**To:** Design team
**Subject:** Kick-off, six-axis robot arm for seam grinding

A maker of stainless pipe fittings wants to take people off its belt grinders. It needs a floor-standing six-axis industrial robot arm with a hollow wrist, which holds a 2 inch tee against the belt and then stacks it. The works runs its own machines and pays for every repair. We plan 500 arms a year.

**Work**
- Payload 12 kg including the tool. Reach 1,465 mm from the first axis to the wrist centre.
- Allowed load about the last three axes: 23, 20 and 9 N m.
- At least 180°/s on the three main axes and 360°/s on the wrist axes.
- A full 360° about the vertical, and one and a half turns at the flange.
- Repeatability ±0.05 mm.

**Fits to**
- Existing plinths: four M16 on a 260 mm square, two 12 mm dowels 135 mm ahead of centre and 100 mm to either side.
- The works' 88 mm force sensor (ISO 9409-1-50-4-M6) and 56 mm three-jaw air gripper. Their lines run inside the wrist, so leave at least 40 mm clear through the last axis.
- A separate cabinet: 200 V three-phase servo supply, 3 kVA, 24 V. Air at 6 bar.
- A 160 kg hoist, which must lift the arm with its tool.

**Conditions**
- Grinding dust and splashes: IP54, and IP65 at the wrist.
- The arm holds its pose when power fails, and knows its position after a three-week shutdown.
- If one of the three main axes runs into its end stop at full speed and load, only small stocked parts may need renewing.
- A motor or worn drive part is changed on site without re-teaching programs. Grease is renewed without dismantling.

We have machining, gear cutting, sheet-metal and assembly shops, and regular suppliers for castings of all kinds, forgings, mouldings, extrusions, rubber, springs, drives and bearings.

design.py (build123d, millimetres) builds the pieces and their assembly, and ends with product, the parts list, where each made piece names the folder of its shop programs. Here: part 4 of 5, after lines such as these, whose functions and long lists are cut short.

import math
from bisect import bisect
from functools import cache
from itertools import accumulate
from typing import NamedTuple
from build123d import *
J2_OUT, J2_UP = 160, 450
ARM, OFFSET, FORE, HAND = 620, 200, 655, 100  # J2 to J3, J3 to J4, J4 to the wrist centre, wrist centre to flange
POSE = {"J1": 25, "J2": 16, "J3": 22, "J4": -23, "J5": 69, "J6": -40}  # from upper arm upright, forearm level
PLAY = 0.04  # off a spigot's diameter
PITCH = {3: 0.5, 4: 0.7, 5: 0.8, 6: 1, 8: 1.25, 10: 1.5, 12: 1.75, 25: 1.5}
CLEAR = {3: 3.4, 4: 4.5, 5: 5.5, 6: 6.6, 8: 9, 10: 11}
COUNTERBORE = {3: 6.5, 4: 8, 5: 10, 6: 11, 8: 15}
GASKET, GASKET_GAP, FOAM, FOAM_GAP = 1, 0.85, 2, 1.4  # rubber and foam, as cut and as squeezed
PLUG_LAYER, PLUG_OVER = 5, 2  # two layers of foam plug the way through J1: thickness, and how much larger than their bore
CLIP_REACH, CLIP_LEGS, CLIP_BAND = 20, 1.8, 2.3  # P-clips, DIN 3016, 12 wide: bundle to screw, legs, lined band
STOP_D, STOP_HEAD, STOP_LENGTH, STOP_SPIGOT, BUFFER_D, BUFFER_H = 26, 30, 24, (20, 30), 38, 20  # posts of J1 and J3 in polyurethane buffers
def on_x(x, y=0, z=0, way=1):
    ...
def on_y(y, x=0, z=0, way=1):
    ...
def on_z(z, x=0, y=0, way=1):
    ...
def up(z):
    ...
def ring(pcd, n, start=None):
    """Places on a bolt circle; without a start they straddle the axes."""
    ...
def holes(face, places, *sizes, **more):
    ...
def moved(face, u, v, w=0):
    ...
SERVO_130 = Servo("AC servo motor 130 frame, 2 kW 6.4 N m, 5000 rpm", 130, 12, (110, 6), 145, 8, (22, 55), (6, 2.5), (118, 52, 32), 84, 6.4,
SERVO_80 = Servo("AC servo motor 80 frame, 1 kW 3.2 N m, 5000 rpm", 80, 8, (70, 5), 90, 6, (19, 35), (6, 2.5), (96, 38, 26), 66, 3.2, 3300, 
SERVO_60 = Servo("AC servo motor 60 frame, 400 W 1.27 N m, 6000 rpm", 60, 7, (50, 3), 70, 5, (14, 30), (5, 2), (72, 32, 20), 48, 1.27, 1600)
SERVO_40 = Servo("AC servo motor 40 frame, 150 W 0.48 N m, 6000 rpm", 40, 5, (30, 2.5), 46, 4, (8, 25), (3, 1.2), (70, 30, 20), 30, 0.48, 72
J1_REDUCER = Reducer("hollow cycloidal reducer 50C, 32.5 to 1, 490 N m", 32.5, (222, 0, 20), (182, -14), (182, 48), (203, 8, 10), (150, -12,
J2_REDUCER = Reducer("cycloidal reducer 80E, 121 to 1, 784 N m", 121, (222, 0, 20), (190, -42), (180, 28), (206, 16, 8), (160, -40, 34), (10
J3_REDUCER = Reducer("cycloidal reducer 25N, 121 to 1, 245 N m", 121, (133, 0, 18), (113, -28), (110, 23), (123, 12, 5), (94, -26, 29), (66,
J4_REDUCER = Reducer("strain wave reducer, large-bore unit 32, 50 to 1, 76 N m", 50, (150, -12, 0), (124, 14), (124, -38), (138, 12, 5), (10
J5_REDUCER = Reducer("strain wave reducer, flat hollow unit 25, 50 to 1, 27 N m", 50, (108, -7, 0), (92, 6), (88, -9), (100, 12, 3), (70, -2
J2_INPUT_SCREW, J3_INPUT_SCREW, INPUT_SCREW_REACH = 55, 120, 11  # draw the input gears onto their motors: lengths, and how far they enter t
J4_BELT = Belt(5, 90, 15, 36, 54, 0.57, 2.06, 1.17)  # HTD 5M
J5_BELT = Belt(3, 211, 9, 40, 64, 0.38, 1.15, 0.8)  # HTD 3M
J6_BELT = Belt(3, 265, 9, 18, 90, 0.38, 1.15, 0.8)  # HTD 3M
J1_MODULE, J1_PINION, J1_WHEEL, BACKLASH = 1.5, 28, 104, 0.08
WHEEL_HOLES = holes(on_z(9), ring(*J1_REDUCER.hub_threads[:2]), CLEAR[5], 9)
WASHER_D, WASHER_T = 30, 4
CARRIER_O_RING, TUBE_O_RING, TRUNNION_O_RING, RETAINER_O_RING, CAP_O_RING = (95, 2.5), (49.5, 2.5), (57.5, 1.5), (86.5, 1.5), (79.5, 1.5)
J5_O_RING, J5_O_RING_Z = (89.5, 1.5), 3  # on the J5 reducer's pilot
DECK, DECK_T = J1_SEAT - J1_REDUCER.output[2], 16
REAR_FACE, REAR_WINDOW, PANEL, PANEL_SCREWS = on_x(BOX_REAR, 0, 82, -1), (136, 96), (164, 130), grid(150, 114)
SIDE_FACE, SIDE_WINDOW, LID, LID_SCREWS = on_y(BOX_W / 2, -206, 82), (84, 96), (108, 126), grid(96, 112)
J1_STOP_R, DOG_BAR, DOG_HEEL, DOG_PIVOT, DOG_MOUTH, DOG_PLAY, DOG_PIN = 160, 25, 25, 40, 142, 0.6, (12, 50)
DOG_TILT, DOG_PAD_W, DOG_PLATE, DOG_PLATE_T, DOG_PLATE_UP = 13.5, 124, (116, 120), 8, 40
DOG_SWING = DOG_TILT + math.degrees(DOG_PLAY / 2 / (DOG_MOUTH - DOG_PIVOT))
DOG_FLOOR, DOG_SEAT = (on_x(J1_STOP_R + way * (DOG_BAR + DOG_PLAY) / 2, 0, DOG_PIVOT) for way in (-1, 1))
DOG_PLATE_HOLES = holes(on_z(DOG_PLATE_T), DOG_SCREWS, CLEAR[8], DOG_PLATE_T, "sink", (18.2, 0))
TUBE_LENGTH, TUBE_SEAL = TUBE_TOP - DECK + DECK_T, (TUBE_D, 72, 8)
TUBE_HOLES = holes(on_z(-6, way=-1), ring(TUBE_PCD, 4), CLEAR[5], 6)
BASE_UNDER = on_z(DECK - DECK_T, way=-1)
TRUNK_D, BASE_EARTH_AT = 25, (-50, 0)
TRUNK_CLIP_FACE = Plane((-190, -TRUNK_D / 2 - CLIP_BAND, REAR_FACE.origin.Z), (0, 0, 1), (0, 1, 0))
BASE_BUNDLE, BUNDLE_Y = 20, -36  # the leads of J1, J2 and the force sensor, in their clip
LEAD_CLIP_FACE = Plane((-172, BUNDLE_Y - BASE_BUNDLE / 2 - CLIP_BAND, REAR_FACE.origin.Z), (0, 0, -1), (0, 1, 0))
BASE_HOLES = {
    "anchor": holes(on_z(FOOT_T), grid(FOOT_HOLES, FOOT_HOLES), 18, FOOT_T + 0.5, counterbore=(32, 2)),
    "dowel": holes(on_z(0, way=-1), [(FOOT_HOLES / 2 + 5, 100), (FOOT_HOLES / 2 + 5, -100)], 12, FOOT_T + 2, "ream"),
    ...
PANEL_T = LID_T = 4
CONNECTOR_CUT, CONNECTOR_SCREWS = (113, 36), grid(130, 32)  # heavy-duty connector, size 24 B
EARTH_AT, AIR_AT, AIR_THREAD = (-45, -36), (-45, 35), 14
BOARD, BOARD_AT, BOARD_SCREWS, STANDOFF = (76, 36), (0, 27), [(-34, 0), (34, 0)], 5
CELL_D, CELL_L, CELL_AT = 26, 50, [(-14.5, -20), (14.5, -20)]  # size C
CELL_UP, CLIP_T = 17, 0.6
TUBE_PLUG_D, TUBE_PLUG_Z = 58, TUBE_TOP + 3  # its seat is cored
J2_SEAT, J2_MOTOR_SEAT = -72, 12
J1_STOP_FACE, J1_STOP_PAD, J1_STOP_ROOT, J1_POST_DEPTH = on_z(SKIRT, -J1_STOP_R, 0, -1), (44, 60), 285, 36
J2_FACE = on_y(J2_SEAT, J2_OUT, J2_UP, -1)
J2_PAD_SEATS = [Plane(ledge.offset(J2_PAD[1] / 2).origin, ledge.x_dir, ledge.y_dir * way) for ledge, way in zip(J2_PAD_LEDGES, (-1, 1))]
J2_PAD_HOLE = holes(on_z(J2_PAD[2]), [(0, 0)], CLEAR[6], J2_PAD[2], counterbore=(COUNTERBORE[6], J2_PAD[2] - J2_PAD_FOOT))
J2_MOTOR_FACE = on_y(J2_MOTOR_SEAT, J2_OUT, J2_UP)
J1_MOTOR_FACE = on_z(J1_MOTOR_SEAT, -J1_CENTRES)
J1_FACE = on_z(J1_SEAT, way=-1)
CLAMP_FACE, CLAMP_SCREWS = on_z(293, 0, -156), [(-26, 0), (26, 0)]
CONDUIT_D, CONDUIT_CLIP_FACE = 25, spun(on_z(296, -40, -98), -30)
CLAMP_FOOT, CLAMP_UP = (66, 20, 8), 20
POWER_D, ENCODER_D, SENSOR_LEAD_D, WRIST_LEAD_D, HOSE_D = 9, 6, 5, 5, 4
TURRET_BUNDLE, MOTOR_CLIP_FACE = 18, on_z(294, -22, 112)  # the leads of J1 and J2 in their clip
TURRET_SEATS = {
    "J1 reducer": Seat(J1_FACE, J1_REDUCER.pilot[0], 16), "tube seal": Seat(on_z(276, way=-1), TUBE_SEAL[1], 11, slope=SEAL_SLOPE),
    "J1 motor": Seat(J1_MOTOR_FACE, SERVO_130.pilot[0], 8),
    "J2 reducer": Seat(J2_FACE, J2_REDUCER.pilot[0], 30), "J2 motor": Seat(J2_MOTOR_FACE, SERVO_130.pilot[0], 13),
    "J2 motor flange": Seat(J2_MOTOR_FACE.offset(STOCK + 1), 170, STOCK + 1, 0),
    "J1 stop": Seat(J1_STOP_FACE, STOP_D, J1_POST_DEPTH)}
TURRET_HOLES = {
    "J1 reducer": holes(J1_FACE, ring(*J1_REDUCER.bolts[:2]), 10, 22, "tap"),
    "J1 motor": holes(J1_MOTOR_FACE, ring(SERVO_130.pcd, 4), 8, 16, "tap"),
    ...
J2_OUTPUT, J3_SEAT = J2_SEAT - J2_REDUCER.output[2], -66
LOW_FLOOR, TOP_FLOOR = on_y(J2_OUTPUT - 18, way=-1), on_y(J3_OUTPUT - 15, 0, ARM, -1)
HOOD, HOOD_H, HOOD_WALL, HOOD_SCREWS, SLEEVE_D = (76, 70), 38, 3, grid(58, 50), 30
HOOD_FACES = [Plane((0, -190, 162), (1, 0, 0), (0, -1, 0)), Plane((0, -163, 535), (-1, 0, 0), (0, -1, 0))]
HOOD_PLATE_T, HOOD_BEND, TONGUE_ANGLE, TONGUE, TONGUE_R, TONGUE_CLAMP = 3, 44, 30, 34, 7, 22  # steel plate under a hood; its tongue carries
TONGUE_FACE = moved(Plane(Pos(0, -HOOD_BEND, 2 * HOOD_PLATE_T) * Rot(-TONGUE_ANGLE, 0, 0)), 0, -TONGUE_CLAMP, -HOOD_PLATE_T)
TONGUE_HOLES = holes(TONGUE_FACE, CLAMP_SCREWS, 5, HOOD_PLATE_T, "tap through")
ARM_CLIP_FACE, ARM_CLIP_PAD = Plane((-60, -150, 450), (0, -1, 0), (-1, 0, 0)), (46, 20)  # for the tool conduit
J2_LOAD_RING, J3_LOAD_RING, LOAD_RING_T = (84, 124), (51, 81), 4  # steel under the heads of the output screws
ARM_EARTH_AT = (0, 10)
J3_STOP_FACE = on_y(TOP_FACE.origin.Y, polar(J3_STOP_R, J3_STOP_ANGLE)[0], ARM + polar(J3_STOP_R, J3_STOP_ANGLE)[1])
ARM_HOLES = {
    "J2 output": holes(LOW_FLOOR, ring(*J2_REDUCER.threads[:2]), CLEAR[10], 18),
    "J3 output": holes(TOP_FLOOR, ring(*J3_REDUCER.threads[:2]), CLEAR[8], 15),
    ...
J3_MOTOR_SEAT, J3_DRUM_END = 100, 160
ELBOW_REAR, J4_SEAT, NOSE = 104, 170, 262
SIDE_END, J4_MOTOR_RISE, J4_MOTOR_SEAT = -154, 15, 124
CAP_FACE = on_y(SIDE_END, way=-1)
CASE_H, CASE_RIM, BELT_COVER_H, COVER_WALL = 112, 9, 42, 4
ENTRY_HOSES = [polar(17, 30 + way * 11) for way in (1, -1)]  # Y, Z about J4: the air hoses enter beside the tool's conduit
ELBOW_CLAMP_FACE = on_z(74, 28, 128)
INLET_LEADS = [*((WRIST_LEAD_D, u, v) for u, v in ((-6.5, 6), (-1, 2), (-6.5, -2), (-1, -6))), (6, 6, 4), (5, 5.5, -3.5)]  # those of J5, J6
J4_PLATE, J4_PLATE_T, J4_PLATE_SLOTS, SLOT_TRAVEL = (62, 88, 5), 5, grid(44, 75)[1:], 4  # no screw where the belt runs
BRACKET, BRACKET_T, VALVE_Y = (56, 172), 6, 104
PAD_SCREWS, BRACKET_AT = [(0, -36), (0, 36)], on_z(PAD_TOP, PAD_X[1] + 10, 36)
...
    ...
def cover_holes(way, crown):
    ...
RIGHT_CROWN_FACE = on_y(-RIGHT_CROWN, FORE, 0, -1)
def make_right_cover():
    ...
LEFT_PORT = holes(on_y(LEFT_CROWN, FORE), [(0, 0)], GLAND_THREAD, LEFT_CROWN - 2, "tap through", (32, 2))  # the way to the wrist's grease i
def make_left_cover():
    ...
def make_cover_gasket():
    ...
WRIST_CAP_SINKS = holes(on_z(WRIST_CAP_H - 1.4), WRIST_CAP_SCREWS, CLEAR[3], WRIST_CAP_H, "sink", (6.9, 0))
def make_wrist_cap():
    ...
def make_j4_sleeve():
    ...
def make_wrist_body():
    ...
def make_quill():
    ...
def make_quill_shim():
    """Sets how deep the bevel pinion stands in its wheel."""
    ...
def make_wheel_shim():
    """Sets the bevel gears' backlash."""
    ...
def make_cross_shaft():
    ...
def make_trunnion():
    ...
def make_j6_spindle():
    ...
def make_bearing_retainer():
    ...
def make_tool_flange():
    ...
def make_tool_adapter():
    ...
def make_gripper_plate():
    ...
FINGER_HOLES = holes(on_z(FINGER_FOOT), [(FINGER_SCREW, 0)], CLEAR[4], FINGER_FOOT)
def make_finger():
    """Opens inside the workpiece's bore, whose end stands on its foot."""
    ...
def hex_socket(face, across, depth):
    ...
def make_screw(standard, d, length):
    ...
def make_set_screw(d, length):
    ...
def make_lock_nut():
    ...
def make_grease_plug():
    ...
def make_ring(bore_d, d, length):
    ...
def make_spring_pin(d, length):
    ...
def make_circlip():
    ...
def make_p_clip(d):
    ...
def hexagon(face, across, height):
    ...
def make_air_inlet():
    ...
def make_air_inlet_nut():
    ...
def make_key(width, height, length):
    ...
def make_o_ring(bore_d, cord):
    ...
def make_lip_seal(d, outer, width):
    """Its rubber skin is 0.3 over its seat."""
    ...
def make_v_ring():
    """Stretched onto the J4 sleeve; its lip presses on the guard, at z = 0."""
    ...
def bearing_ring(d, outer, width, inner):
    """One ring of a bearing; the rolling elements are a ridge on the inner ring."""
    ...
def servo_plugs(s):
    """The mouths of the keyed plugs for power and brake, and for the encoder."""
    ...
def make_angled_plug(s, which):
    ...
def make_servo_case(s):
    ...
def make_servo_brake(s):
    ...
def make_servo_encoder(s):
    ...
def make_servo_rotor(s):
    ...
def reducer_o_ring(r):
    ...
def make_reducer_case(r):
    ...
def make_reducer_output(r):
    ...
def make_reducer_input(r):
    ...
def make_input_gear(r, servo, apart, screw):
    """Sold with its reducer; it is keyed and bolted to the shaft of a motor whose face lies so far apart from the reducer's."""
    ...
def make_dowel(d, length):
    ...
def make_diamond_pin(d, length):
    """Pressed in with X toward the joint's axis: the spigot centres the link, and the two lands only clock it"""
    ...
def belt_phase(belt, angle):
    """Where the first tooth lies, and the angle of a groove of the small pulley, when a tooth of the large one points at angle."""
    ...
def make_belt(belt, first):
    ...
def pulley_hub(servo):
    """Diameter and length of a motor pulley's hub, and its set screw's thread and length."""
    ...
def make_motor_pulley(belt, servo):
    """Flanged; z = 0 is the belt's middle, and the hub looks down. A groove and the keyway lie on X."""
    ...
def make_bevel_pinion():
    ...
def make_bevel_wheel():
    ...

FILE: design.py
def make_connector():
    with BuildPart() as connector:
        slab(Plane.XY, 140, 45, 4, 4)
        slab(Plane.XY, 120, 43, 5, 29)
        slab(Plane.XY, CONNECTOR_CUT[0] - 3, CONNECTOR_CUT[1] - 3, 2, -19)
        slab(on_z(29), 110, 34, 2, -9, Mode.SUBTRACT)
        for x in (-1, 1):
            for y in (-1, 1):
                slab(on_z(13, x * 54, y * 23), 44, 3.5, 1, 24)
            slab(on_z(30, x * 76), 4, 49, 1, 12)
        drill(holes(on_z(4), CONNECTOR_SCREWS, CLEAR[4], 4))
    return connector.part


def make_earth_lug():
    with BuildPart() as lug_part:
        rod(Plane.XY, 10, 1)
        slab(on_z(0, 11), 14, 5, 0, 1)
        slab(on_z(0, 16), 8, 5, 1, 4)
        rod(Plane.XY, 4.3, 1, Mode.SUBTRACT)
    return lug_part.part


def make_cell():
    with BuildPart() as cell:
        rod(Plane.XY, CELL_D, CELL_L)
        chamfer(cell.edges().filter_by(GeomType.CIRCLE), 1)
    return cell.part


def make_cell_clip():
    """Springs 0.1 a side round its cell."""
    with BuildPart() as clip:
        with BuildSketch(Plane.XZ):
            for wall, mode in ((CLIP_T, Mode.ADD), (0, Mode.SUBTRACT)):
                with Locations((0, CELL_UP)):
                    Circle(CELL_D / 2 - 0.1 + wall, mode=mode)
                with Locations((0, CLIP_T + 4)):
                    Rectangle(8 + 2 * wall, 8 + 2 * wall, mode=mode)
            with Locations((0, CELL_UP + CELL_D / 2)):
                Rectangle(0.8 * CELL_D, CELL_D, mode=Mode.SUBTRACT)
        extrude(amount=8, both=True)
        rod(Plane.XY, CLEAR[3], CLIP_T, Mode.SUBTRACT)
    return clip.part


def make_sleeve_clamp():
    wide, long, high = CLAMP_FOOT
    with BuildPart() as clamp:
        slab(Plane.XY, wide, long, 3, high)
        slab(Plane.XY, SLEEVE_D + 10, long, 0, CLAMP_UP)
        rod(on_y(-long / 2, 0, CLAMP_UP), SLEEVE_D + 10, long)
        rod(on_y(-long / 2, 0, CLAMP_UP), SLEEVE_D, long, Mode.SUBTRACT)
        drill(holes(on_z(high), CLAMP_SCREWS, CLEAR[5], high))
    return clamp.part


def make_wrist_socket():
    """Hangs under the guard, in the guard's axes."""
    (long, wide, high), x = WRIST_SOCKET, SOCKET_SCREWS[0][0]
    with BuildPart() as socket:
        slab(on_z(0, x), long, wide, 1, -high)
        slab(on_z(0, x), long - 2, wide + 16, 2, -3)
        drill(holes(Plane.XY, SOCKET_SCREWS, CLEAR[3], 3))
    return socket.part


def make_wrist_plug():
    long, wide, high = WRIST_PLUG
    with BuildPart() as plug:
        slab(on_z((high - WRIST_SOCKET[2]) / 2, SOCKET_SCREWS[0][0] - (WRIST_SOCKET[0] + long) / 2), long, wide, 1, -high)
    return plug.part


def make_sensor_coupling():
    with BuildPart() as coupling:
        turned([(SENSOR_LEAD_D / 2, 0), (4, 0), (COUPLING_D / 2, 8), (COUPLING_D / 2, 42), (4, 50), (SENSOR_LEAD_D / 2, 50)])
    return coupling.part


def make_grommet(d, wall, leads):
    """One over its hole, with a lip behind the wall; it closes round each of its leads, (diameter, X, Y)."""
    r = d / 2 + 0.5
    with BuildPart() as grommet:
        turned([(0, -wall - 3), (r - 1, -wall - 3), (r + 1, -wall), (r, -wall), (r, 0), (r + 3.5, 0), (r + 3.5, 3), (r, 5), (0, 5)])
        drill(*(holes(on_z(5), [place], lead, wall + 8) for lead, *place in leads))
    return grommet.part


def make_entry_grommet():
    return make_grommet(BELT_COVER_SEAT.d, BELT_COVER_SEAT.depth, [(CONDUIT_D, 0, 0), *((HOSE_D, y, -z) for y, z in ENTRY_HOSES)])


def make_lead_grip():
    """One over the guard's hole, which closes it on the leads, the hoses and the sensor's coupling."""
    r = GUARD_DISC[0] / 2 + 0.5
    with BuildPart() as grip:
        turned([(0, -1.5), (r + 3, -1.5), (r + 3, 0), (r, 0), (r, GUARD_T), (r + 1, GUARD_T), (r - 1, GRIP_T - 1.5), (0, GRIP_T - 1.5)])
        drill(*(holes(on_z(GRIP_T - 1.5), places, d, GRIP_T) for places, d in ((GRIP_LEADS, WRIST_LEAD_D), (GRIP_HOSES, HOSE_D), ([(0, 0)], COUPLING_D - 0.4))))
    return grip.part


def make_lead_gland():
    with BuildPart() as gland:
        turned([(0, -7), (GLAND_THREAD / 2 - 0.8, -7), (GLAND_THREAD / 2, -6.2), (GLAND_THREAD / 2, 8), (14, 8), (14, GLAND_H, 4), (0, GLAND_H)])
        hexagon(Plane.XY, 29, 5)
        hexagon(on_z(8), 29, 10)
        drill(holes(on_z(GLAND_H), GLAND_LEADS, WRIST_LEAD_D, GLAND_H + 7))
    return gland.part


def make_cover_plug():
    r = GLAND_THREAD / 2
    with BuildPart() as plug:
        turned([(0, -7), (r - 0.8, -7), (r, -6.2), (r, 0), (14.5, 0), (14.5, 2.5), (14, 3), (0, 3)])
        hex_socket(on_z(3), 10, 6)
    return plug.part


def make_valve():
    with BuildPart() as valve:
        slab(on_z(0, 14), 84, 52, 5, -44)
        slab(on_z(-8, 66), 20, 30, 3, -30)
        rod(on_z(-44, -6, 8), 12, -8)
        for y in (-8.8, 8.8):
            rod(on_x(-28, y, -22), 10, -8)
        drill(holes(Plane.XY, [(x, 0) for x, y in VALVE_SCREWS], 6, 12))
    return valve.part


def make_force_sensor():
    r, h = SENSOR_D / 2, SENSOR_H
    with BuildPart() as sensor:
        turned([(10, -5), (15.73, -5), (15.73, 0), (r - 1, 0), (r, 1), (r, h - 11), (r - 2, h - 11), (r - 2, h - 9.5), (r, h - 9.5), (r, h - 1), (r - 1, h), (15.75, h), (15.75, h - 4), (10, h - 4)])
        rod(on_y(5 - r, 0, 22, -1), 12, 24)
        drill(holes(on_z(h), ring(50, 4), CLEAR[6], h, counterbore=(COUNTERBORE[6], h - 10)), holes(on_z(h), ring(SENSOR_PCD, 4, 20), 5, 9), holes(on_z(0, way=-1), [(25, 0)], 6, 7))
    return sensor.part


def make_gripper():
    with BuildPart() as gripper:
        turned([(0, 0), (GRIPPER_D / 2 - PLAY / 2, 0), (GRIPPER_D / 2 - PLAY / 2, GRIPPER_H - 1), (GRIPPER_D / 2 - 1, GRIPPER_H), (0, GRIPPER_H)])
        for angle in (0, 120, 240):
            jaw = Plane(Rot(0, 0, angle) * Pos(17, 0, GRIPPER_H))
            slab(jaw, 22, JAW_GROOVE + 4, 0, JAW_H + 2)
            slab(jaw.offset(JAW_H), 24, JAW_GROOVE + PLAY, 0, 3, Mode.SUBTRACT)
        for z in (12, 27):
            rod(on_y(GRIPPER_D / 2 - 3, 0, z), 9, 14)
        drill(holes(on_z(GRIPPER_H + JAW_H), ring(2 * FINGER_SCREW, 3, 0), 4, 8), holes(on_z(0, way=-1), ring(GRIPPER_PCD, 3, 60), 4, 9))
    return gripper.part


def make_pipe_tee():
    with BuildPart() as tee:
        for d, mode in ((TEE_D, Mode.ADD), (TEE_D - 2 * TEE_WALL, Mode.SUBTRACT)):
            rod(Plane.XY, d, TEE_LENGTH, mode)
            rod(on_y(0, 0, TEE_LENGTH / 2, -1), d - 3, TEE_BRANCH, mode)
    return tee.part



GROUND = Rot(0, 0, -90)
TURRET = GROUND * Rot(0, 0, POSE["J1"])
UPPER = TURRET * Pos(J2_OUT, 0, J2_UP) * Rot(0, POSE["J2"], 0)
ELBOW = UPPER * Pos(0, 0, ARM) * Rot(0, POSE["J3"], 0)
FOREARM = ELBOW * Pos(0, 0, OFFSET) * Rot(POSE["J4"], 0, 0)
WRIST = FOREARM * Pos(FORE, 0, 0) * Rot(0, POSE["J5"], 0)
SPINDLE = WRIST * Rot(POSE["J6"], 0, 0) * on_x(0).location
TOOL = SPINDLE * Pos(0, 0, HAND)
FLIP = Rot(180, 0, 0)


def at(frame, face, spin=0):
    return frame * face.location * Rot(0, 0, spin)


J1_CASE, J2_CASE, J3_CASE = at(TURRET, J1_FACE), at(TURRET, J2_FACE), at(ELBOW, J3_FACE)
J4_CASE, J5_CASE = at(ELBOW, on_x(J4_SEAT, 0, OFFSET)), at(FOREARM, on_y(J5_SEAT, FORE))
J1_MOTOR, J2_MOTOR, J3_MOTOR = at(TURRET, J1_MOTOR_FACE) * FLIP, at(TURRET, J2_MOTOR_FACE) * FLIP, at(ELBOW, J3_MOTOR_FACE, -90) * FLIP
J4_MOTOR, J5_MOTOR, J6_MOTOR = at(ELBOW, J4_MOTOR_FACE), at(FOREARM, J5_MOTOR_FACE), at(FOREARM, J6_MOTOR_FACE)
J1_ROTOR = J1_MOTOR * Rot(0, 0, 180 / J1_PINION)
CENTRE_GEAR = J1_CASE * up(J1_REDUCER.hub[1]) * FLIP
PINION = J1_ROTOR * up(SERVO_130.shaft[1] + 1) * FLIP
J4_PULLEY, J5_PULLEY = J4_CASE * up(J4_REDUCER.hub[1]) * FLIP, J5_CASE * up(J5_REDUCER.hub[1]) * FLIP
CROSS = at(WRIST, on_y(0, way=-1), -POSE["J6"] * BEVEL_WHEEL / BEVEL_PINION)
J6_PULLEY, QUILL = CROSS * up(-QUILL_END), at(WRIST, on_y(0, way=-1))


def belt_drive(belt, pulley, motor, along):
    """The belt's place and first tooth, and the places of the rotor and its pulley; along is from the motor's face to the belt's middle."""
    small = motor * up(along)
    axis = Plane(small).z_dir
    centre = pulley.position + axis * (small.position - pulley.position).dot(axis)
    plane = Plane(centre, small.position - centre, axis)
    first, groove = belt_phase(belt, plane.x_dir.get_signed_angle(Plane(pulley).x_dir, axis))
    place = Plane(small.position, plane.x_dir, axis).location * Rot(0, 0, groove)
    return plane.location, first, place * up(-along), place


J4_DRIVE = belt_drive(J4_BELT, J4_PULLEY, J4_MOTOR, J4_MOTOR_SEAT - J4_INPUT_END + J4_PULLEY_LENGTH - J4_PULLEY_FACE / 2 + 0.5)
J5_DRIVE = belt_drive(J5_BELT, J5_PULLEY, J5_MOTOR, J5_MOTOR_SEAT - J5_BELT_Y)
J6_DRIVE = belt_drive(J6_BELT, J6_PULLEY, J6_MOTOR, J6_MOTOR_SEAT - J6_BELT_Y)
PANEL_AT, LID_AT = at(GROUND, REAR_FACE) * up(GASKET_GAP), at(GROUND, SIDE_FACE) * up(GASKET_GAP)
EARTHS = {"Panel": PANEL_AT * Pos(*EARTH_AT) * FLIP, "Base": at(GROUND, moved(BASE_UNDER, *BASE_EARTH_AT), 180), "Arm": at(UPPER, moved(LOW_FLOOR, *ARM_EARTH_AT), 90)}
TRUNK_CLIP, LEAD_CLIP, CONDUIT_CLIP, MOTOR_CLIP = at(GROUND, TRUNK_CLIP_FACE), at(GROUND, LEAD_CLIP_FACE), at(TURRET, CONDUIT_CLIP_FACE), at(TURRET, MOTOR_CLIP_FACE)
ANGLED_PLUGS = [[at(motor, face, spin) for motor, spin in zip((J1_MOTOR, J2_MOTOR), spins)] for face, spins in zip(servo_plugs(SERVO_130), ((90, 210), (45, 165)))]  # power, then encoder; each is turned toward its lead
ARM_CLIP, GUARD = at(UPPER, ARM_CLIP_FACE), ELBOW * Pos(J4_SEAT + J4_REDUCER.body[1], 0, OFFSET - GUARD_DROP)
TUBE_PLUG, LEAD_GRIP, GLAND = TURRET * up(TUBE_PLUG_Z), at(ELBOW, on_x(GUARD_X, 0, OFFSET)), at(FOREARM, GLAND_FACE)
INSIDE_LID = LID_AT * Rot(0, 180, 0)
BOARD_PLACE = INSIDE_LID * Pos(*BOARD_AT, STANDOFF)
BELT_COVER = at(ELBOW, on_x(ELBOW_REAR - GASKET_GAP, 0, OFFSET))
RIGHT_COVER, LEFT_COVER = FOREARM * Pos(0, RIGHT_SEAT - GASKET_GAP, 0), FOREARM * Pos(0, LEFT_SEAT + GASKET_GAP, 0)
WRIST_CAP, J4_SLEEVE = at(RIGHT_COVER, RIGHT_CROWN_FACE), at(FOREARM, on_x(J4_OUTPUT))
TRUNNION, RETAINER = at(WRIST, on_y(0)), at(WRIST, on_x(0))
CABLE_TUBE = GROUND * up(DECK - DECK_T)
SENSOR, GRIPPER_PLATE, GRIPPER = TOOL * up(ADAPTER_T), TOOL * up(ADAPTER_T + SENSOR_H), TOOL * up(GRIPPER_AT)
VALVE = at(ELBOW, BRACKET_AT) * Pos(0, VALVE_SCREWS[0][1], 0)
HOOD_PLATES = [at(UPPER, face) for face in HOOD_FACES]
HOODS, HOOD_CLAMPS = [place * up(HOOD_PLATE_T) for place in HOOD_PLATES], [at(place, TONGUE_FACE) for place in HOOD_PLATES]
ELBOW_CLAMP, INLET = at(ELBOW, ELBOW_CLAMP_FACE), at(ELBOW, INLET_FACE)
J1_STOP, J2_PADS, J3_STOP = at(TURRET, J1_STOP_FACE), [at(TURRET, seat) for seat in J2_PAD_SEATS], at(UPPER, J3_STOP_FACE)
DOG, DOG_PLATE_AT, J6_FLANGE = at(GROUND, DOG_FLOOR, DOG_SWING) * up(DOG_PLAY / 2), at(GROUND, DOG_SEAT), J6_PULLEY * up(J6_TEETH[1])
J1_OUT_AT, J2_OUT_AT, J3_OUT_AT = at(GROUND, J1_FACE), at(UPPER, on_y(J2_SEAT, way=-1)), at(UPPER, on_y(J3_SEAT, 0, ARM, -1))
J4_OUT_AT, J5_OUT_AT = at(FOREARM, on_x(J4_SEAT)), at(WRIST, on_y(J5_SEAT))
J2_APART, J3_APART = J2_MOTOR_SEAT - J2_SEAT, J3_MOTOR_SEAT - J3_SEAT
FINGERS = [TOOL * Rot(0, 0, a) * up(FINGER_AT) for a in (0, 120, 240)]


def heads(frame, h, lift=0):
    """Where the screws of a set of holes bear; lift is what lies between."""
    return [frame * Plane(p + h.out * (lift - h.counterbore[1]), z_dir=h.out).location for p in h.spots]


def on_circle(frame, places, z):
    return [frame * Pos(x, y, z) for x, y in places]


def motor_screws(place, s):
    return on_circle(place * FLIP, ring(s.pcd, 4), s.flange)


def dowels(place, r):
    return several((make_dowel if r is J5_REDUCER else make_diamond_pin)(*r.dowels[2:]), *on_circle(place, r.dowel_places, r.output[2] - r.dowels[3] / 2))


def set_screw(drive, belt, servo):
    _, hub, _, length = pulley_hub(servo)
    return at(drive[3], on_x(servo.shaft[0] / 2 + servo.key[1] + length, 0, -belt.width / 2 - 1.5 - hub / 2))


# Name: body, thread, length, places. Socket cap screws, but for those named in SUNK
SCREWS = {
    "J1 carrier screw": ("base", 10, 30, heads(GROUND, BASE_HOLES["carrier"])),
    "Dog plate screw": ("base", 8, 20, heads(DOG_PLATE_AT, DOG_PLATE_HOLES)),
    "Cable tube screw": ("base", 5, 14, heads(CABLE_TUBE, TUBE_HOLES)),

    "Panel screw": ("base", 5, 12, heads(GROUND, BASE_HOLES["panel"], PANEL_T + GASKET_GAP)),
    "Connector screw": ("base", 4, 8, on_circle(PANEL_AT, CONNECTOR_SCREWS, PANEL_T + 4)),
    "Earth screw": ("base", 4, 5, [EARTHS["Panel"] * up(1), EARTHS["Base"] * up(1)]),
    "Trunk clip screw": ("base", 5, 8, heads(GROUND, BASE_HOLES["trunk clip"], CLIP_LEGS)),
    "Lead clip screw": ("base", 5, 8, heads(GROUND, BASE_HOLES["lead clip"], CLIP_LEGS)),
    "Lid screw": ("base", 4, 12, heads(GROUND, BASE_HOLES["lid"], LID_T + GASKET_GAP)),
    "Board screw": ("base", 3, 10, on_circle(BOARD_PLACE, BOARD_SCREWS, 1.6)),
    "Clip screw": ("base", 3, 4, on_circle(INSIDE_LID, CELL_AT, CLIP_T)),
    "J1 case screw": ("turret", 10, 40, heads(TURRET, TURRET_HOLES["J1 reducer"], J1_REDUCER.flange[2])),
    "Centre gear screw": ("J1 input", 5, 16, heads(CENTRE_GEAR, WHEEL_HOLES)),
    "Pinion screw": ("J1 rotor", 6, 16, [PINION * FLIP * up(WASHER_T)]),
    "J2 input screw": ("J2 rotor", 6, J2_INPUT_SCREW, [J2_MOTOR * up(SERVO_130.shaft[1] + J2_INPUT_SCREW - INPUT_SCREW_REACH)]),
    "J3 input screw": ("J3 rotor", 6, J3_INPUT_SCREW, [J3_MOTOR * up(SERVO_80.shaft[1] + J3_INPUT_SCREW - INPUT_SCREW_REACH)]),
    "J1 motor screw": ("turret", 8, 25, motor_screws(J1_MOTOR, SERVO_130)),
    "J2 motor screw": ("turret", 8, 25, motor_screws(J2_MOTOR, SERVO_130)),
    "J2 case screw": ("turret", 8, 35, heads(TURRET, TURRET_HOLES["J2 reducer"], J2_REDUCER.flange[2])),
    "Clamp screw": ("turret", 5, 16, heads(TURRET, TURRET_HOLES["clamp"], CLAMP_FOOT[2])),
    "Conduit clip screw": ("turret", 5, 8, heads(TURRET, TURRET_HOLES["conduit clip"], CLIP_LEGS)),
    "Motor clip screw": ("turret", 5, 8, heads(TURRET, TURRET_HOLES["motor clip"], CLIP_LEGS)),
    "J1 stop screw": ("turret", 8, 65, [J1_STOP * up(STOP_LENGTH - 9)]),
    "Pad screw": ("turret", 6, 25, [p for place in J2_PADS for p in heads(place, J2_PAD_HOLE)]),
    "Arm clip screw": ("upper arm", 5, 8, heads(UPPER, ARM_HOLES["conduit clip"], CLIP_LEGS)),
    "Hood clamp screw": ("upper arm", 5, 12, [p for place in HOOD_PLATES for p in heads(place, TONGUE_HOLES, CLAMP_FOOT[2])]),
    "Arm earth screw": ("upper arm", 4, 8, [EARTHS["Arm"] * up(1)]),
    "J2 output screw": ("upper arm", 10, 35, heads(UPPER, ARM_HOLES["J2 output"], LOAD_RING_T)),
    "J3 output screw": ("upper arm", 8, 30, heads(UPPER, ARM_HOLES["J3 output"], LOAD_RING_T)),
    "Stop screw": ("upper arm", 8, 60, [J3_STOP * up(STOP_LENGTH - 9)]),
    "Hood screw": ("upper arm", 4, 16, [p for place in HOODS for p in on_circle(place, HOOD_SCREWS, HOOD_WALL + 0.5)]),
    "J3 case screw": ("elbow", 5, 30, heads(ELBOW, ELBOW_HOLES["J3 reducer"], J3_REDUCER.flange[2])),
    "J3 motor screw": ("elbow", 6, 18, motor_screws(J3_MOTOR, SERVO_80)),
    "J4 case screw": ("elbow", 5, 22, heads(ELBOW, ELBOW_HOLES["J4 reducer"], -J4_REDUCER.flange[1])),
    "J4 motor screw": ("elbow", 5, 12, motor_screws(J4_MOTOR, SERVO_60)),
    "J4 plate screw": ("elbow", 5, 12, heads(ELBOW, ELBOW_HOLES["J4 plate"], J4_PLATE_T)),
    "J4 pulley screw": ("J4 input", 4, 16, heads(J4_PULLEY, J4_PULLEY_HOLES)),
    "Elbow clamp screw": ("elbow", 5, 16, heads(ELBOW, ELBOW_HOLES["clamp"], CLAMP_FOOT[2])),
    "Guard screw": ("elbow", 4, 8, heads(J4_CASE, GUARD_THREADS, GUARD_T)),
    "Socket screw": ("elbow", 3, 6, [place * FLIP for place in on_circle(GUARD, SOCKET_SCREWS, -3)]),
    "Belt cover screw": ("elbow", 4, 20, heads(BELT_COVER, BELT_COVER_HOLES)),
    "Side cap screw": ("elbow", 4, 12, heads(ELBOW, ELBOW_HOLES["side cap"], 3 + FOAM_GAP)),
    "Bracket screw": ("elbow", 6, 16, heads(ELBOW, ELBOW_HOLES["front pad"], BRACKET_T)),
    "Valve screw": ("elbow", 6, 16, on_circle(at(ELBOW, BRACKET_AT), VALVE_SCREWS, BRACKET_T)),
    "J4 output screw": ("forearm", 6, 25, heads(FOREARM, holes(on_x(J4_OUTPUT + ROOT_T), ring(*J4_REDUCER.threads[:2]), 6, 0))),
    "Sleeve screw": ("forearm", 3, 10, heads(J4_SLEEVE, SLEEVE_HOLES)),
    "Wrist motor screw": ("forearm", 4, 10, motor_screws(J5_MOTOR, SERVO_40) + motor_screws(J6_MOTOR, SERVO_40)),
    "Wrist plate screw": ("forearm", 4, 12, [p for name in ("J5 plate", "J6 plate") for p in heads(FOREARM, FOREARM_HOLES[name], WRIST_PLATE_T)]),
    "J5 case screw": ("forearm", 3, 14, heads(FOREARM, FOREARM_HOLES["J5 reducer"], -J5_REDUCER.flange[1])),
    "J5 pulley screw": ("J5 input", 3, 8, heads(J5_PULLEY, J5_PULLEY_HOLES)),
    "Pulley flange screw": ("cross shaft", 3, 6, heads(J6_FLANGE, J6_FLANGE_HOLES)),
    "Right cover screw": ("forearm", 4, 16, heads(RIGHT_COVER, cover_holes(-1, RIGHT_CROWN))),
    "Left cover screw": ("forearm", 4, 16, heads(LEFT_COVER, cover_holes(1, LEFT_CROWN))),
    "Wrist cap screw": ("forearm", 3, 8, heads(WRIST_CAP, WRIST_CAP_SINKS)),
    "J5 output screw": ("wrist", 4, 16, heads(QUILL, QUILL_HOLES)),
    "Trunnion screw": ("wrist", 3, 16, heads(TRUNNION, TRUNNION_HOLES)),
    "Retainer screw": ("wrist", 3, 16, heads(RETAINER, RETAINER_HOLES)),
    "Flange screw": ("flange", 4, 30, heads(SPINDLE, FLANGE_HOLES["spindle"])),
    "Adapter screw": ("flange", 5, 14, heads(TOOL, ADAPTER_HOLES["flange"])),
    "Sensor screw": ("flange", 6, 20, on_circle(SENSOR, ring(50, 4), 10)),
    "Gripper plate screw": ("flange", 5, 16, heads(GRIPPER_PLATE, GRIPPER_PLATE_HOLES["sensor"])),
    "Gripper screw": ("flange", 4, 14, heads(GRIPPER_PLATE, GRIPPER_PLATE_HOLES["gripper"])),
    "Finger screw": ("flange", 4, 25, [p for place in FINGERS for p in heads(place, FINGER_HOLES)])}
SUNK = ("Dog plate screw", "Sleeve screw", "Wrist cap screw")
PLUGS = [*heads(TURRET, TURRET_HOLES["J1 grease"]), *heads(GROUND, BASE_HOLES["grease"]), *heads(TURRET, TURRET_HOLES["J2 grease"]), *heads(ELBOW, ELBOW_HOLES["J3 grease"]), *heads(ELBOW, ELBOW_HOLES["side plug"]),
         TRUNNION * up(TRUNNION_PORT), *heads(WRIST, WRIST_HOLES["grease"])]


def standard(name):
    return "ISO10642" if name in SUNK else "ISO4762"


def screws(name):
    _, d, length, places = SCREWS[name]
    return [place * make_screw(standard(name), d, length) for place in places]


def several(piece, *places):
    return [place * piece for place in places]


if __name__ == "__main__":
    assembly = Compound(children=[
        GROUND * make_base(),  # Base-1
        DOG * make_stop_dog(),  # Stop dog-1
        DOG_PLATE_AT * up(DOG_PLATE_T + 1 - DOG_PIN[1]) * make_dowel(*DOG_PIN),  # Dog pin-1
        DOG_PLATE_AT * make_dog_plate(),  # Dog plate-1
        PANEL_AT * make_connector_panel(),  # Connector panel-1
        PANEL_AT * up(PANEL_T) * make_connector(),  # Connector-1
        PANEL_AT * up(-(GASKET + GASKET_GAP) / 2) * make_panel_gasket(),  # Panel gasket-1
        PANEL_AT * Pos(*AIR_AT, PANEL_T) * make_air_inlet(),  # Air inlet-1
        PANEL_AT * Pos(*AIR_AT) * FLIP * make_air_inlet_nut(),  # Air inlet nut-1
        *several(make_earth_lug(), *EARTHS.values()),  # Earth lug
        TRUNK_CLIP * make_p_clip(TRUNK_D),  # Trunk clip-1
        LEAD_CLIP * make_p_clip(BASE_BUNDLE),  # Lead clip-1
        LID_AT * up(-(GASKET + GASKET_GAP) / 2) * make_lid_gasket(),  # Lid gasket-1
        LID_AT * make_battery_lid(),  # Battery lid-1
        *several(make_ring(3.2, 6, STANDOFF), *on_circle(BOARD_PLACE, BOARD_SCREWS, -STANDOFF)),  # Board spacer
        BOARD_PLACE * make_battery_board(),  # Battery board-1
        *several(make_cell(), *[at(INSIDE_LID, on_y(y - CELL_L / 2, x, CELL_UP)) for x, y in CELL_AT]),  # Cell
        *several(make_cell_clip(), *on_circle(INSIDE_LID, CELL_AT, 0)),  # Cell clip
        CABLE_TUBE * make_cable_tube(),  # Cable tube-1
        CABLE_TUBE * make_tube_liner(),  # Tube liner-1
        CABLE_TUBE * up(1.7) * make_o_ring(*TUBE_O_RING),  # Tube O-ring-1
        GROUND * up(DECK + 1) * make_o_ring(*CARRIER_O_RING),  # Carrier O-ring-1
        J1_CASE * make_reducer_case(J1_REDUCER),  # J1 reducer case-1
        J1_OUT_AT * make_reducer_output(J1_REDUCER),  # J1 reducer output-1
        *dowels(J1_OUT_AT, J1_REDUCER),  # J1 dowel
        J1_CASE * make_reducer_input(J1_REDUCER),  # J1 reducer input-1
        J1_CASE * up(-6) * make_o_ring(*reducer_o_ring(J1_REDUCER)),  # J1 O-ring-1
        CENTRE_GEAR * make_centre_gear(),  # Centre gear-1
        PINION * make_j1_pinion(),  # J1 pinion-1
        PINION * FLIP * make_pinion_washer(),  # Pinion washer-1
        TURRET * make_turret(),  # Turret-1
        at(TURRET, TURRET_SEATS["tube seal"].face) * up(-TURRET_SEATS["tube seal"].depth) * make_lip_seal(*TUBE_SEAL),  # Tube seal-1
        *several(make_tube_plug(), TUBE_PLUG, TUBE_PLUG * up(PLUG_LAYER)),  # Tube plug
        *several(make_sleeve_clamp(), at(TURRET, CLAMP_FACE), *HOOD_CLAMPS, ELBOW_CLAMP),  # Sleeve clamp
        *several(make_p_clip(CONDUIT_D), CONDUIT_CLIP, ARM_CLIP),  # Conduit clip
        MOTOR_CLIP * make_p_clip(TURRET_BUNDLE),  # Motor clip-1
        *several(make_servo_case(SERVO_130), J1_MOTOR, J2_MOTOR),  # Motor 130
        *several(make_servo_rotor(SERVO_130), J1_ROTOR, J2_MOTOR),  # Rotor 130
        *several(make_servo_brake(SERVO_130), J1_MOTOR, J2_MOTOR),  # Brake 130
        *several(make_servo_encoder(SERVO_130), J1_MOTOR, J2_MOTOR),  # Encoder 130
        *several(make_angled_plug(SERVO_130, 0), *ANGLED_PLUGS[0]),  # Power plug
        *several(make_angled_plug(SERVO_130, 1), *ANGLED_PLUGS[1]),  # Encoder plug
        *several(make_o_ring(107.5, 1.5), J1_MOTOR * up(3), J2_MOTOR * up(3)),  # Motor O-ring 130
        J2_CASE * make_reducer_case(J2_REDUCER),  # J2 reducer case-1
        J2_OUT_AT * make_reducer_output(J2_REDUCER),  # J2 reducer output-1
        *dowels(J2_OUT_AT, J2_REDUCER),  # J2 dowel
        J2_MOTOR * up(J2_APART) * make_input_gear(J2_REDUCER, SERVO_130, J2_APART, J2_INPUT_SCREW),  # J2 reducer input-1
        J2_CASE * up(-6) * make_o_ring(*reducer_o_ring(J2_REDUCER)),  # J2 O-ring-1
        UPPER * make_upper_arm(),  # Upper arm-1
        at(UPPER, LOW_FLOOR) * make_j2_load_ring(),  # J2 load ring-1
        at(UPPER, TOP_FLOOR) * make_j3_load_ring(),  # J3 load ring-1
        *several(make_hood_plate(), *HOOD_PLATES),  # Hood plate
        *several(make_harness_hood(), *HOODS),  # Harness hood
        J1_STOP * make_j1_stop_post(),  # J1 stop post-1
        *several(make_stop_pad(), *J2_PADS),  # Stop pad
        J3_STOP * make_stop_post(),  # Stop post-1
        *several(make_stop_buffer(), J1_STOP, J3_STOP),  # Stop buffer
        J3_CASE * make_reducer_case(J3_REDUCER),  # J3 reducer case-1
        J3_OUT_AT * make_reducer_output(J3_REDUCER),  # J3 reducer output-1
        *dowels(J3_OUT_AT, J3_REDUCER),  # J3 dowel
        J3_MOTOR * up(J3_APART) * make_input_gear(J3_REDUCER, SERVO_80, J3_APART, J3_INPUT_SCREW),  # J3 reducer input-1
        J3_CASE * up(-6) * make_o_ring(*reducer_o_ring(J3_REDUCER)),  # J3 O-ring-1
        ELBOW * make_elbow_housing(),  # Elbow housing-1
        J3_MOTOR * make_servo_case(SERVO_80),  # Motor 80-1
        J3_MOTOR * make_servo_rotor(SERVO_80),  # Rotor 80-1
        J3_MOTOR * make_servo_brake(SERVO_80),  # Brake 80-1
        J3_MOTOR * make_servo_encoder(SERVO_80),  # Encoder 80-1
        J3_MOTOR * up(2.5) * make_o_ring(67.5, 1.5),  # Motor O-ring 80-1
        INLET * make_grommet(ELBOW_SEATS["inlet"].d, 11, INLET_LEADS),  # Inlet grommet-1
        J4_CASE * make_reducer_case(J4_REDUCER),  # J4 reducer case-1
        J4_OUT_AT * make_reducer_output(J4_REDUCER),  # J4 reducer output-1
        *dowels(J4_OUT_AT, J4_REDUCER),  # J4 dowel
        J4_CASE * make_reducer_input(J4_REDUCER),  # J4 reducer input-1
        J4_PULLEY * make_j4_pulley(),  # J4 pulley-1
        J4_MOTOR * make_j4_motor_plate(),  # J4 motor plate-1
        J4_MOTOR * Rot(0, 0, 180) * make_servo_case(SERVO_60),  # Motor 60-1
        J4_DRIVE[2] * make_servo_rotor(SERVO_60),  # Rotor 60-1
        J4_MOTOR * make_servo_brake(SERVO_60),  # Brake 60-1
        J4_MOTOR * Rot(0, 0, 180) * make_servo_encoder(SERVO_60),  # Encoder 60-1
        J4_DRIVE[3] * make_motor_pulley(J4_BELT, SERVO_60),  # J4 motor pulley-1
        set_screw(J4_DRIVE, J4_BELT, SERVO_60) * make_set_screw(4, 6),  # J4 set screw-1
        J4_DRIVE[0] * make_belt(J4_BELT, J4_DRIVE[1]),  # J4 belt-1
        GUARD * make_lead_guard(),  # Lead guard-1
        GUARD * make_wrist_socket(),  # Wrist socket-1
        GUARD * make_wrist_plug(),  # Wrist plug-1
        LEAD_GRIP * make_lead_grip(),  # Lead grip-1
        LEAD_GRIP * up(-12) * make_sensor_coupling(),  # Sensor coupling-1
        BELT_COVER * up((GASKET_GAP - GASKET) / 2) * make_belt_cover_gasket(),  # Belt cover gasket-1
        BELT_COVER * make_belt_cover(),  # Belt cover-1
        at(ELBOW, on_x(ELBOW_REAR - GASKET_GAP - BELT_COVER_H, 0, OFFSET, -1)) * make_entry_grommet(),  # Entry grommet-1
        at(ELBOW, CAP_FACE) * up((FOAM_GAP - FOAM) / 2) * make_side_cap_gasket(),  # Side cap gasket-1
        at(ELBOW, CAP_FACE) * up(FOAM_GAP) * make_side_cap(),  # Side cap-1
        at(ELBOW, BRACKET_AT) * make_valve_bracket(),  # Valve bracket-1
        VALVE * make_valve(),  # Valve-1
        FOREARM * make_forearm(),  # Forearm-1
        J4_SLEEVE * make_j4_sleeve(),  # J4 sleeve-1
        at(FOREARM, on_x(GUARD_X + GUARD_T)) * make_v_ring(),  # Sleeve seal-1
        GLAND * make_lead_gland(),  # Lead gland-1
        *several(make_wrist_motor_plate(), J5_MOTOR, J6_MOTOR),  # Wrist motor plate
        *several(make_servo_case(SERVO_40), J5_MOTOR, J6_MOTOR),  # Motor 40
        *several(make_servo_rotor(SERVO_40), J5_DRIVE[2], J6_DRIVE[2]),  # Rotor 40
        *several(make_servo_brake(SERVO_40), J5_MOTOR, J6_MOTOR),  # Brake 40
        *several(make_servo_encoder(SERVO_40), J5_MOTOR, J6_MOTOR),  # Encoder 40
        J5_DRIVE[3] * make_motor_pulley(J5_BELT, SERVO_40),  # J5 motor pulley-1
        J6_DRIVE[3] * make_motor_pulley(J6_BELT, SERVO_40),  # J6 motor pulley-1
        *several(make_set_screw(3, 4), set_screw(J5_DRIVE, J5_BELT, SERVO_40), set_screw(J6_DRIVE, J6_BELT, SERVO_40)),  # Wrist set screw
        J5_DRIVE[0] * make_belt(J5_BELT, J5_DRIVE[1]),  # J5 belt-1
        J6_DRIVE[0] * make_belt(J6_BELT, J6_DRIVE[1]),  # J6 belt-1
        J5_CASE * make_reducer_case(J5_REDUCER),  # J5 reducer case-1
        J5_OUT_AT * make_reducer_output(J5_REDUCER),  # J5 reducer output-1
        *dowels(J5_OUT_AT, J5_REDUCER),  # J5 dowel
        J5_CASE * make_reducer_input(J5_REDUCER),  # J5 reducer input-1
        J5_CASE * up(J5_O_RING_Z) * make_o_ring(*J5_O_RING),  # J5 O-ring-1
        J5_PULLEY * make_j5_pulley(),  # J5 pulley-1
        J6_PULLEY * make_j6_pulley(),  # J6 pulley-1
        J6_FLANGE * make_pulley_flange(),  # Pulley flange-1
        *several(make_cover_gasket(), *[at(FOREARM, on_y(y + GASKET / 2, way=-1)) for y in (RIGHT_SEAT - GASKET_GAP / 2, LEFT_SEAT + GASKET_GAP / 2)]),  # Cover gasket
        RIGHT_COVER * make_right_cover(),  # Right cover-1
        LEFT_COVER * make_left_cover(),  # Left cover-1
        heads(LEFT_COVER, LEFT_PORT)[0] * make_cover_plug(),  # Cover plug-1
        WRIST_CAP * make_wrist_cap(),  # Wrist cap-1

        WRIST_CAP * up(-1.1) * make_o_ring(*CAP_O_RING),  # Cap O-ring-1
        WRIST * make_wrist_body(),  # Wrist body-1
        QUILL * make_quill(),  # Quill-1
        QUILL * up(QUILL_FOOT) * make_quill_shim(),  # Quill shim-1
        QUILL * up(PINION_BEARING_Z) * bearing_ring(*PINION_BEARING, False),  # Pinion bearing outer-1
        QUILL * up(PINION_BEARING_Z) * bearing_ring(*PINION_BEARING, True),  # Pinion bearing inner-1
        QUILL * up(QUILL_BEARING_Z) * bearing_ring(*QUILL_BEARING, False),  # Quill bearing outer-1
        QUILL * up(QUILL_BEARING_Z) * bearing_ring(*QUILL_BEARING, True),  # Quill bearing inner-1
        CROSS * up(FAR_SHOULDER) * make_ring(*BEARING_SHIM),  # Bearing shim-1
        CROSS * make_cross_shaft(),  # Cross shaft-1
        CROSS * make_bevel_pinion(),  # Bevel pinion-1
        at(CROSS, on_x(-6, 0, CROSS_PIN[1])) * make_spring_pin(CROSS_PIN[0], 12),  # Pinion pin-1
        CROSS * Pos(PULLEY_SEAT - 1.8, 0, CROSS_KEY[2]) * make_key(CROSS_KEY[0], CROSS_KEY[0], CROSS_KEY[1]),  # Pulley key-1
        CROSS * up(CROSS_WASHER) * make_ring(*NUT_WASHER),  # Nut washer-1
        CROSS * up(CROSS_WASHER + NUT_WASHER[2]) * make_lock_nut(),  # Lock nut-1
        TRUNNION * make_trunnion(),  # Trunnion-1
        TRUNNION * up(TRUNNION_GROOVE[0][1] + 1) * make_o_ring(*TRUNNION_O_RING),  # Trunnion O-ring-1
        TRUNNION * up(STEADY_Y) * bearing_ring(*STEADY, False),  # Steady bearing outer-1
        TRUNNION * up(STEADY_Y) * bearing_ring(*STEADY, True),  # Steady bearing inner-1
        TRUNNION * up(CIRCLIP_Y - CIRCLIP[0]) * make_circlip(),  # Steady circlip-1
        SPINDLE * make_j6_spindle(),  # J6 spindle-1
        SPINDLE * make_bevel_wheel(),  # Bevel wheel-1
        SPINDLE * Pos(WHEEL_BORE / 2 - 2.5, 0, SPINDLE_KEY[2]) * make_key(SPINDLE_KEY[0], 5, SPINDLE_KEY[1]),  # Wheel key-1
        SPINDLE * up(SPINDLE_SHOULDER) * make_wheel_shim(),  # Wheel shim-1
        SPINDLE * Pos(SPINDLE_PCD / 2, 0, SPINDLE_END - SPINDLE_DOWEL[1] / 2) * make_dowel(*SPINDLE_DOWEL),  # J6 dowel-1
        RETAINER * up(J6_BEARING_X) * bearing_ring(*J6_BEARING, False),  # J6 bearing outer-1
        RETAINER * up(J6_BEARING_X) * bearing_ring(*J6_BEARING, True),  # J6 bearing inner-1
        RETAINER * make_bearing_retainer(),  # Bearing retainer-1
        RETAINER * up(WRIST_FRONT + 0.6) * make_o_ring(*RETAINER_O_RING),  # Retainer O-ring-1
        RETAINER * up(85) * FLIP * make_lip_seal(*FRONT_SEAL),  # Front seal-1
        RETAINER * up(WRIST_REAR) * make_lip_seal(*REAR_SEAL),  # Rear seal-1
        SPINDLE * make_tool_flange(),  # Tool flange-1
        TOOL * Pos(*TOOL_DOWEL, -6) * make_dowel(5, 12),  # Flange dowel-1
        TOOL * make_tool_adapter(),  # Tool adapter-1
        SENSOR * Pos(25, 0, -6) * make_dowel(6, 12),  # Sensor dowel-1
        SENSOR * make_force_sensor(),  # Force sensor-1
        GRIPPER_PLATE * make_gripper_plate(),  # Gripper plate-1
        GRIPPER * make_gripper(),  # Gripper-1
        *several(make_finger(), *FINGERS),  # Finger
        TOOL * up(FINGER_AT + FINGER_FOOT) * make_pipe_tee(),  # Pipe tee-1
        *several(make_grease_plug(), *PLUGS),  # Grease plug
        *screws("J1 carrier screw"),  # J1 carrier screw
        *screws("Cable tube screw"),  # Cable tube screw
        *screws("Panel screw"),  # Panel screw
        *screws("Connector screw"),  # Connector screw
        *screws("Earth screw"),  # Earth screw
        *screws("Trunk clip screw"),  # Trunk clip screw
        *screws("Conduit clip screw"),  # Conduit clip screw
        *screws("Arm earth screw"),  # Arm earth screw
        *screws("Lid screw"),  # Lid screw
        *screws("Board screw"),  # Board screw
        *screws("Clip screw"),  # Clip screw
        *screws("J1 case screw"),  # J1 case screw
        *screws("Centre gear screw"),  # Centre gear screw
        *screws("Pinion screw"),  # Pinion screw
        *screws("J1 motor screw"),  # J1 motor screw
        *screws("J2 motor screw"),  # J2 motor screw
        *screws("J2 case screw"),  # J2 case screw
        *screws("Clamp screw"),  # Clamp screw
        *screws("J2 output screw"),  # J2 output screw
        *screws("J3 output screw"),  # J3 output screw
        *screws("Stop screw"),  # Stop screw
        *screws("Hood screw"),  # Hood screw
        *screws("J3 case screw"),  # J3 case screw
        *screws("J3 motor screw"),  # J3 motor screw
        *screws("J4 case screw"),  # J4 case screw
        *screws("J4 motor screw"),  # J4 motor screw
        *screws("J4 plate screw"),  # J4 plate screw
        *screws("J4 pulley screw"),  # J4 pulley screw
        *screws("Belt cover screw"),  # Belt cover screw
        *screws("Side cap screw"),  # Side cap screw
        *screws("Bracket screw"),  # Bracket screw
        *screws("Valve screw"),  # Valve screw
        *screws("J4 output screw"),  # J4 output screw
        *screws("Sleeve screw"),  # Sleeve screw
        *screws("Wrist motor screw"),  # Wrist motor screw
        *screws("Wrist plate screw"),  # Wrist plate screw
        *screws("J5 case screw"),  # J5 case screw
        *screws("J5 pulley screw"),  # J5 pulley screw
        *screws("Right cover screw"),  # Right cover screw
        *screws("Left cover screw"),  # Left cover screw
        *screws("Wrist cap screw"),  # Wrist cap screw
        *screws("J5 output screw"),  # J5 output screw
        *screws("Trunnion screw"),  # Trunnion screw
        *screws("Retainer screw"),  # Retainer screw
        *screws("Flange screw"),  # Flange screw
        *screws("Adapter screw"),  # Adapter screw
        *screws("Sensor screw"),  # Sensor screw
        *screws("Gripper plate screw"),  # Gripper plate screw
        *screws("Gripper screw"),  # Gripper screw
        *screws("Finger screw"),  # Finger screw
        *screws("Dog plate screw"),  # Dog plate screw
        *screws("J2 input screw"),  # J2 input screw
        *screws("J3 input screw"),  # J3 input screw
        *screws("J1 stop screw"),  # J1 stop screw
        *screws("Arm clip screw"),  # Arm clip screw
        *screws("Hood clamp screw"),  # Hood clamp screw
        *screws("Elbow clamp screw"),  # Elbow clamp screw
        *screws("Guard screw"),  # Guard screw
        *screws("Socket screw"),  # Socket screw
        *screws("Lead clip screw"),  # Lead clip screw
        *screws("Motor clip screw"),  # Motor clip screw
        *screws("Pad screw"),  # Pad screw
        *screws("Pulley flange screw"),  # Pulley flange screw
    ])

    RED, BLACK = "#ad1517 paint", "#1c1c1e paint"

    def copies(*names):
        """All copies of a screw, or the first copy of any other piece."""
        return [c for n in names for c in ([f"{n}-{k + 1}" for k in range(len(SCREWS[n][3]))] if n in SCREWS else [n if n.rpartition("-")[2].isdigit() else n + "-1"])]

    def made(name, material, finish, **more):
        return {name: {"folder": name.lower().replace(" ", "_"), "material": material, "finish": finish, **more}}

    def bought(name, sold_as, material, finish, grams, **more):
        return {name: {"bought": sold_as, "material": material, "finish": finish, "grams": grams, **more}}

    def tapped(h):
        return [{"male": False, "d": h.d, "pitch": PITCH[h.d], "from": list(p), "to": list(p - h.out * h.depth)} for p in h.spots]

    def servo_name(s):
        return f"{s.name}, 24 V brake, multi-turn encoder, oil seal, with its plugs"

    def servo_pieces(s):
        name, end = servo_name(s), tapped(holes(on_z(s.shaft[1]), [(0, 0)], *s.end_thread)) if s.end_thread else []
        return {**bought(f"Motor {s.frame}", name, "aluminium", BLACK, round(0.56 * s.grams)), **bought(f"Rotor {s.frame}", name, "steel", "bright steel", round(0.22 * s.grams), threads=end),
                **bought(f"Brake {s.frame}", name, "steel", BLACK, round(0.19 * s.grams)), **bought(f"Encoder {s.frame}", name, "aluminium", BLACK, round(0.03 * s.grams))}

    def reducer_pieces(joint, r, finish, **case):
        hub = tapped(holes(on_z(r.hub[1], way=-1), ring(*r.hub_threads[:2]), *r.hub_threads[2:])) if r.hub_threads else []
        d, length = r.dowels[2:]
        pin = {f"{joint} dowel": {"bought": f"ISO2338 {d}x{length}"}} if r is J5_REDUCER else bought(f"{joint} dowel", f"diamond locating pin {d} x {length}, straight, hardened and ground", "steel", "ground steel", round(0.005 * d * d * length, 1))
        return {**bought(f"{joint} reducer case", r.name, "alloy steel", finish, r.grams[0], **case), **pin,
                **bought(f"{joint} reducer output", r.name, "bearing steel", "bright steel", r.grams[1], threads=tapped(holes(on_z(r.output[2]), ring(*r.threads[:2]), *r.threads[2:]))),
                **bought(f"{joint} reducer input", r.name, "alloy steel", "bright steel", r.grams[2], threads=hub)}

    def belt_pieces(joint, belt, s, grams):
        hub_d, hub, screw, _ = pulley_hub(s)
        thread = tapped(holes(on_x(hub_d / 2, 0, -belt.width / 2 - 1.5 - hub / 2), [(0, 0)], screw, (hub_d - s.shaft[0]) / 2 - s.key[1]))
        return {**bought(f"{joint} belt", f"timing belt round-tooth {belt.pitch} mm, {belt.width} wide, endless, {belt.pitch * belt.teeth} long, {belt.teeth} teeth", "rubber", "black rubber", grams[0], flexible=True),
                **bought(f"{joint} motor pulley", f"timing pulley HTD {belt.pitch}M, {belt.small} teeth, {belt.width} mm belt, bore {s.shaft[0]}, keyway", "aluminium 6061", "aluminium", grams[1], threads=thread)}

    def bearing_pieces(name, sold_as, grams):
        return {**bought(name + " outer", sold_as, "bearing steel", "ground steel", 0.55 * grams), **bought(name + " inner", sold_as, "bearing steel", "ground steel", 0.45 * grams)}

    def o_ring(name, bore_d, cord):
        return {name: {"bought": f"ORING {bore_d}x{cord}", "material": "rubber NBR"}}

    def p_clip(name, d, grams):
        return bought(name, f"rubber-lined retaining clip DIN 3016, {d} x 12, for M5", "steel", "black rubber", grams)

    def lip_seal(name, sizes, grams):
        return bought(name, "shaft seal {} x {} x {}, NBR".format(*sizes), "rubber NBR", "black rubber", grams)

    CAST, BAR, STEEL, SHEET = "aluminium A356", "aluminium 6061-T6", "alloy steel 42CrMo4", "mild steel S235"  # the A356 castings are solution treated and aged to T6 before machining; 42CrMo4 is bought quenched and tempered
    WRIST_CONNECTOR = "crimp connector 30-pole, 250 V 5 A, keyed and latching, flanged socket and plug"
    pieces = {
        **made("Base", "cast iron", BLACK), **made("Connector panel", SHEET, "zinc steel"), **made("Battery lid", SHEET, BLACK),
        **made("Panel gasket", "rubber NBR", "black rubber"), **made("Lid gasket", "rubber NBR", "black rubber"), **made("Side cap gasket", "foam", "black foam"),
        **made("Battery board", "FR4", "green"), **made("Cable tube", "steel C45", "blackened steel"),
        **made("Centre gear", "case-hardening steel 16MnCr5", "bright steel"), **made("J1 pinion", "case-hardening steel 16MnCr5", "bright steel"), **made("Pinion washer", "steel C45", "blackened steel"),
        **made("Turret", CAST, RED), **made("Upper arm", CAST, RED), **made("Harness hood", "ABS", "#ad1517 plastic"), **made("Stop post", "structural steel S355", RED),
        **made("Stop buffer", "TPU", "black rubber"), **made("Stop pad", "TPU", "black rubber"), **made("J1 stop post", STEEL, "blackened steel"), **made("Stop dog", "structural steel S355", "zinc steel"), **made("Dog plate", SHEET, "zinc steel"),
        **made("Tube plug", "foam", "black foam"), **made("Tube liner", "acetal (POM)", "black plastic"),
        **made("J2 load ring", "steel C45", "blackened steel"), **made("J3 load ring", "steel C45", "blackened steel"), **made("Hood plate", SHEET, RED), **made("Lead guard", SHEET, "zinc steel"),
        **made("Quill shim", "spring steel", "bright steel"), **made("Wheel shim", "spring steel", "bright steel"),
        **made("Elbow housing", CAST, RED), **made("Belt cover", CAST, RED), **made("Belt cover gasket", "rubber NBR", "black rubber"), **made("Side cap", "ABS", "#232426 plastic"),
        **made("J4 motor plate", SHEET, "zinc steel"), **made("J4 pulley", BAR, "black anodised aluminium"), **made("J4 sleeve", "acetal (POM)", "black plastic"), **made("Valve bracket", SHEET, RED),
        **made("Forearm", CAST, RED), **made("Right cover", CAST, RED), **made("Left cover", CAST, RED), **made("Cover gasket", "rubber NBR", "black rubber"), **made("Wrist cap", "ABS", "#232426 plastic"),
        **made("Wrist motor plate", SHEET, "zinc steel"), **made("J5 pulley", BAR, "black anodised aluminium"), **made("J6 pulley", BAR, "black anodised aluminium"), **made("Pulley flange", BAR, "black anodised aluminium"),
        **made("Wrist body", CAST, RED), **made("Quill", "steel C45", "blackened steel"), **made("Cross shaft", STEEL, "bright steel"), **made("Trunnion", "aluminium 7075-T6", "aluminium"),
        **made("J6 spindle", STEEL, "bright steel"), **made("Bearing retainer", BAR, RED), **made("Tool flange", STEEL, "blackened steel"),
        **made("Tool adapter", BAR, "aluminium"), **made("Gripper plate", BAR, "aluminium"), **made("Finger", BAR, "aluminium"),
        **servo_pieces(SERVO_130), **servo_pieces(SERVO_80), **servo_pieces(SERVO_60), **servo_pieces(SERVO_40),
        **reducer_pieces("J1", J1_REDUCER, "grey steel"), **reducer_pieces("J2", J2_REDUCER, RED), **reducer_pieces("J3", J3_REDUCER, RED), **reducer_pieces("J4", J4_REDUCER, "grey steel", threads=tapped(GUARD_THREADS)), **reducer_pieces("J5", J5_REDUCER, "grey steel"),
        **belt_pieces("J4", J4_BELT, SERVO_60, (26, 120)), **belt_pieces("J5", J5_BELT, SERVO_40, (13, 38)), **belt_pieces("J6", J6_BELT, SERVO_40, (16, 11)),
        **bearing_pieces("Pinion bearing", "sealed ball bearing 6001, 12 x 28 x 8, clearance C4", 21), **bearing_pieces("Quill bearing", "sealed ball bearing 61900, 10 x 22 x 6, clearance C3", 10),
        **bearing_pieces("Steady bearing", "sealed ball bearing 61816, 80 x 100 x 10", 150), **bought("Bearing shim", "shim ring 10 x 16 x 0.5, steel, DIN 988", "steel", "bright steel", 0.5),
        **bearing_pieces("J6 bearing", "slim crossed roller bearing 70 x 86 x 8", 105),
        **o_ring("J1 O-ring", *reducer_o_ring(J1_REDUCER)), **o_ring("J2 O-ring", *reducer_o_ring(J2_REDUCER)), **o_ring("J3 O-ring", *reducer_o_ring(J3_REDUCER)),
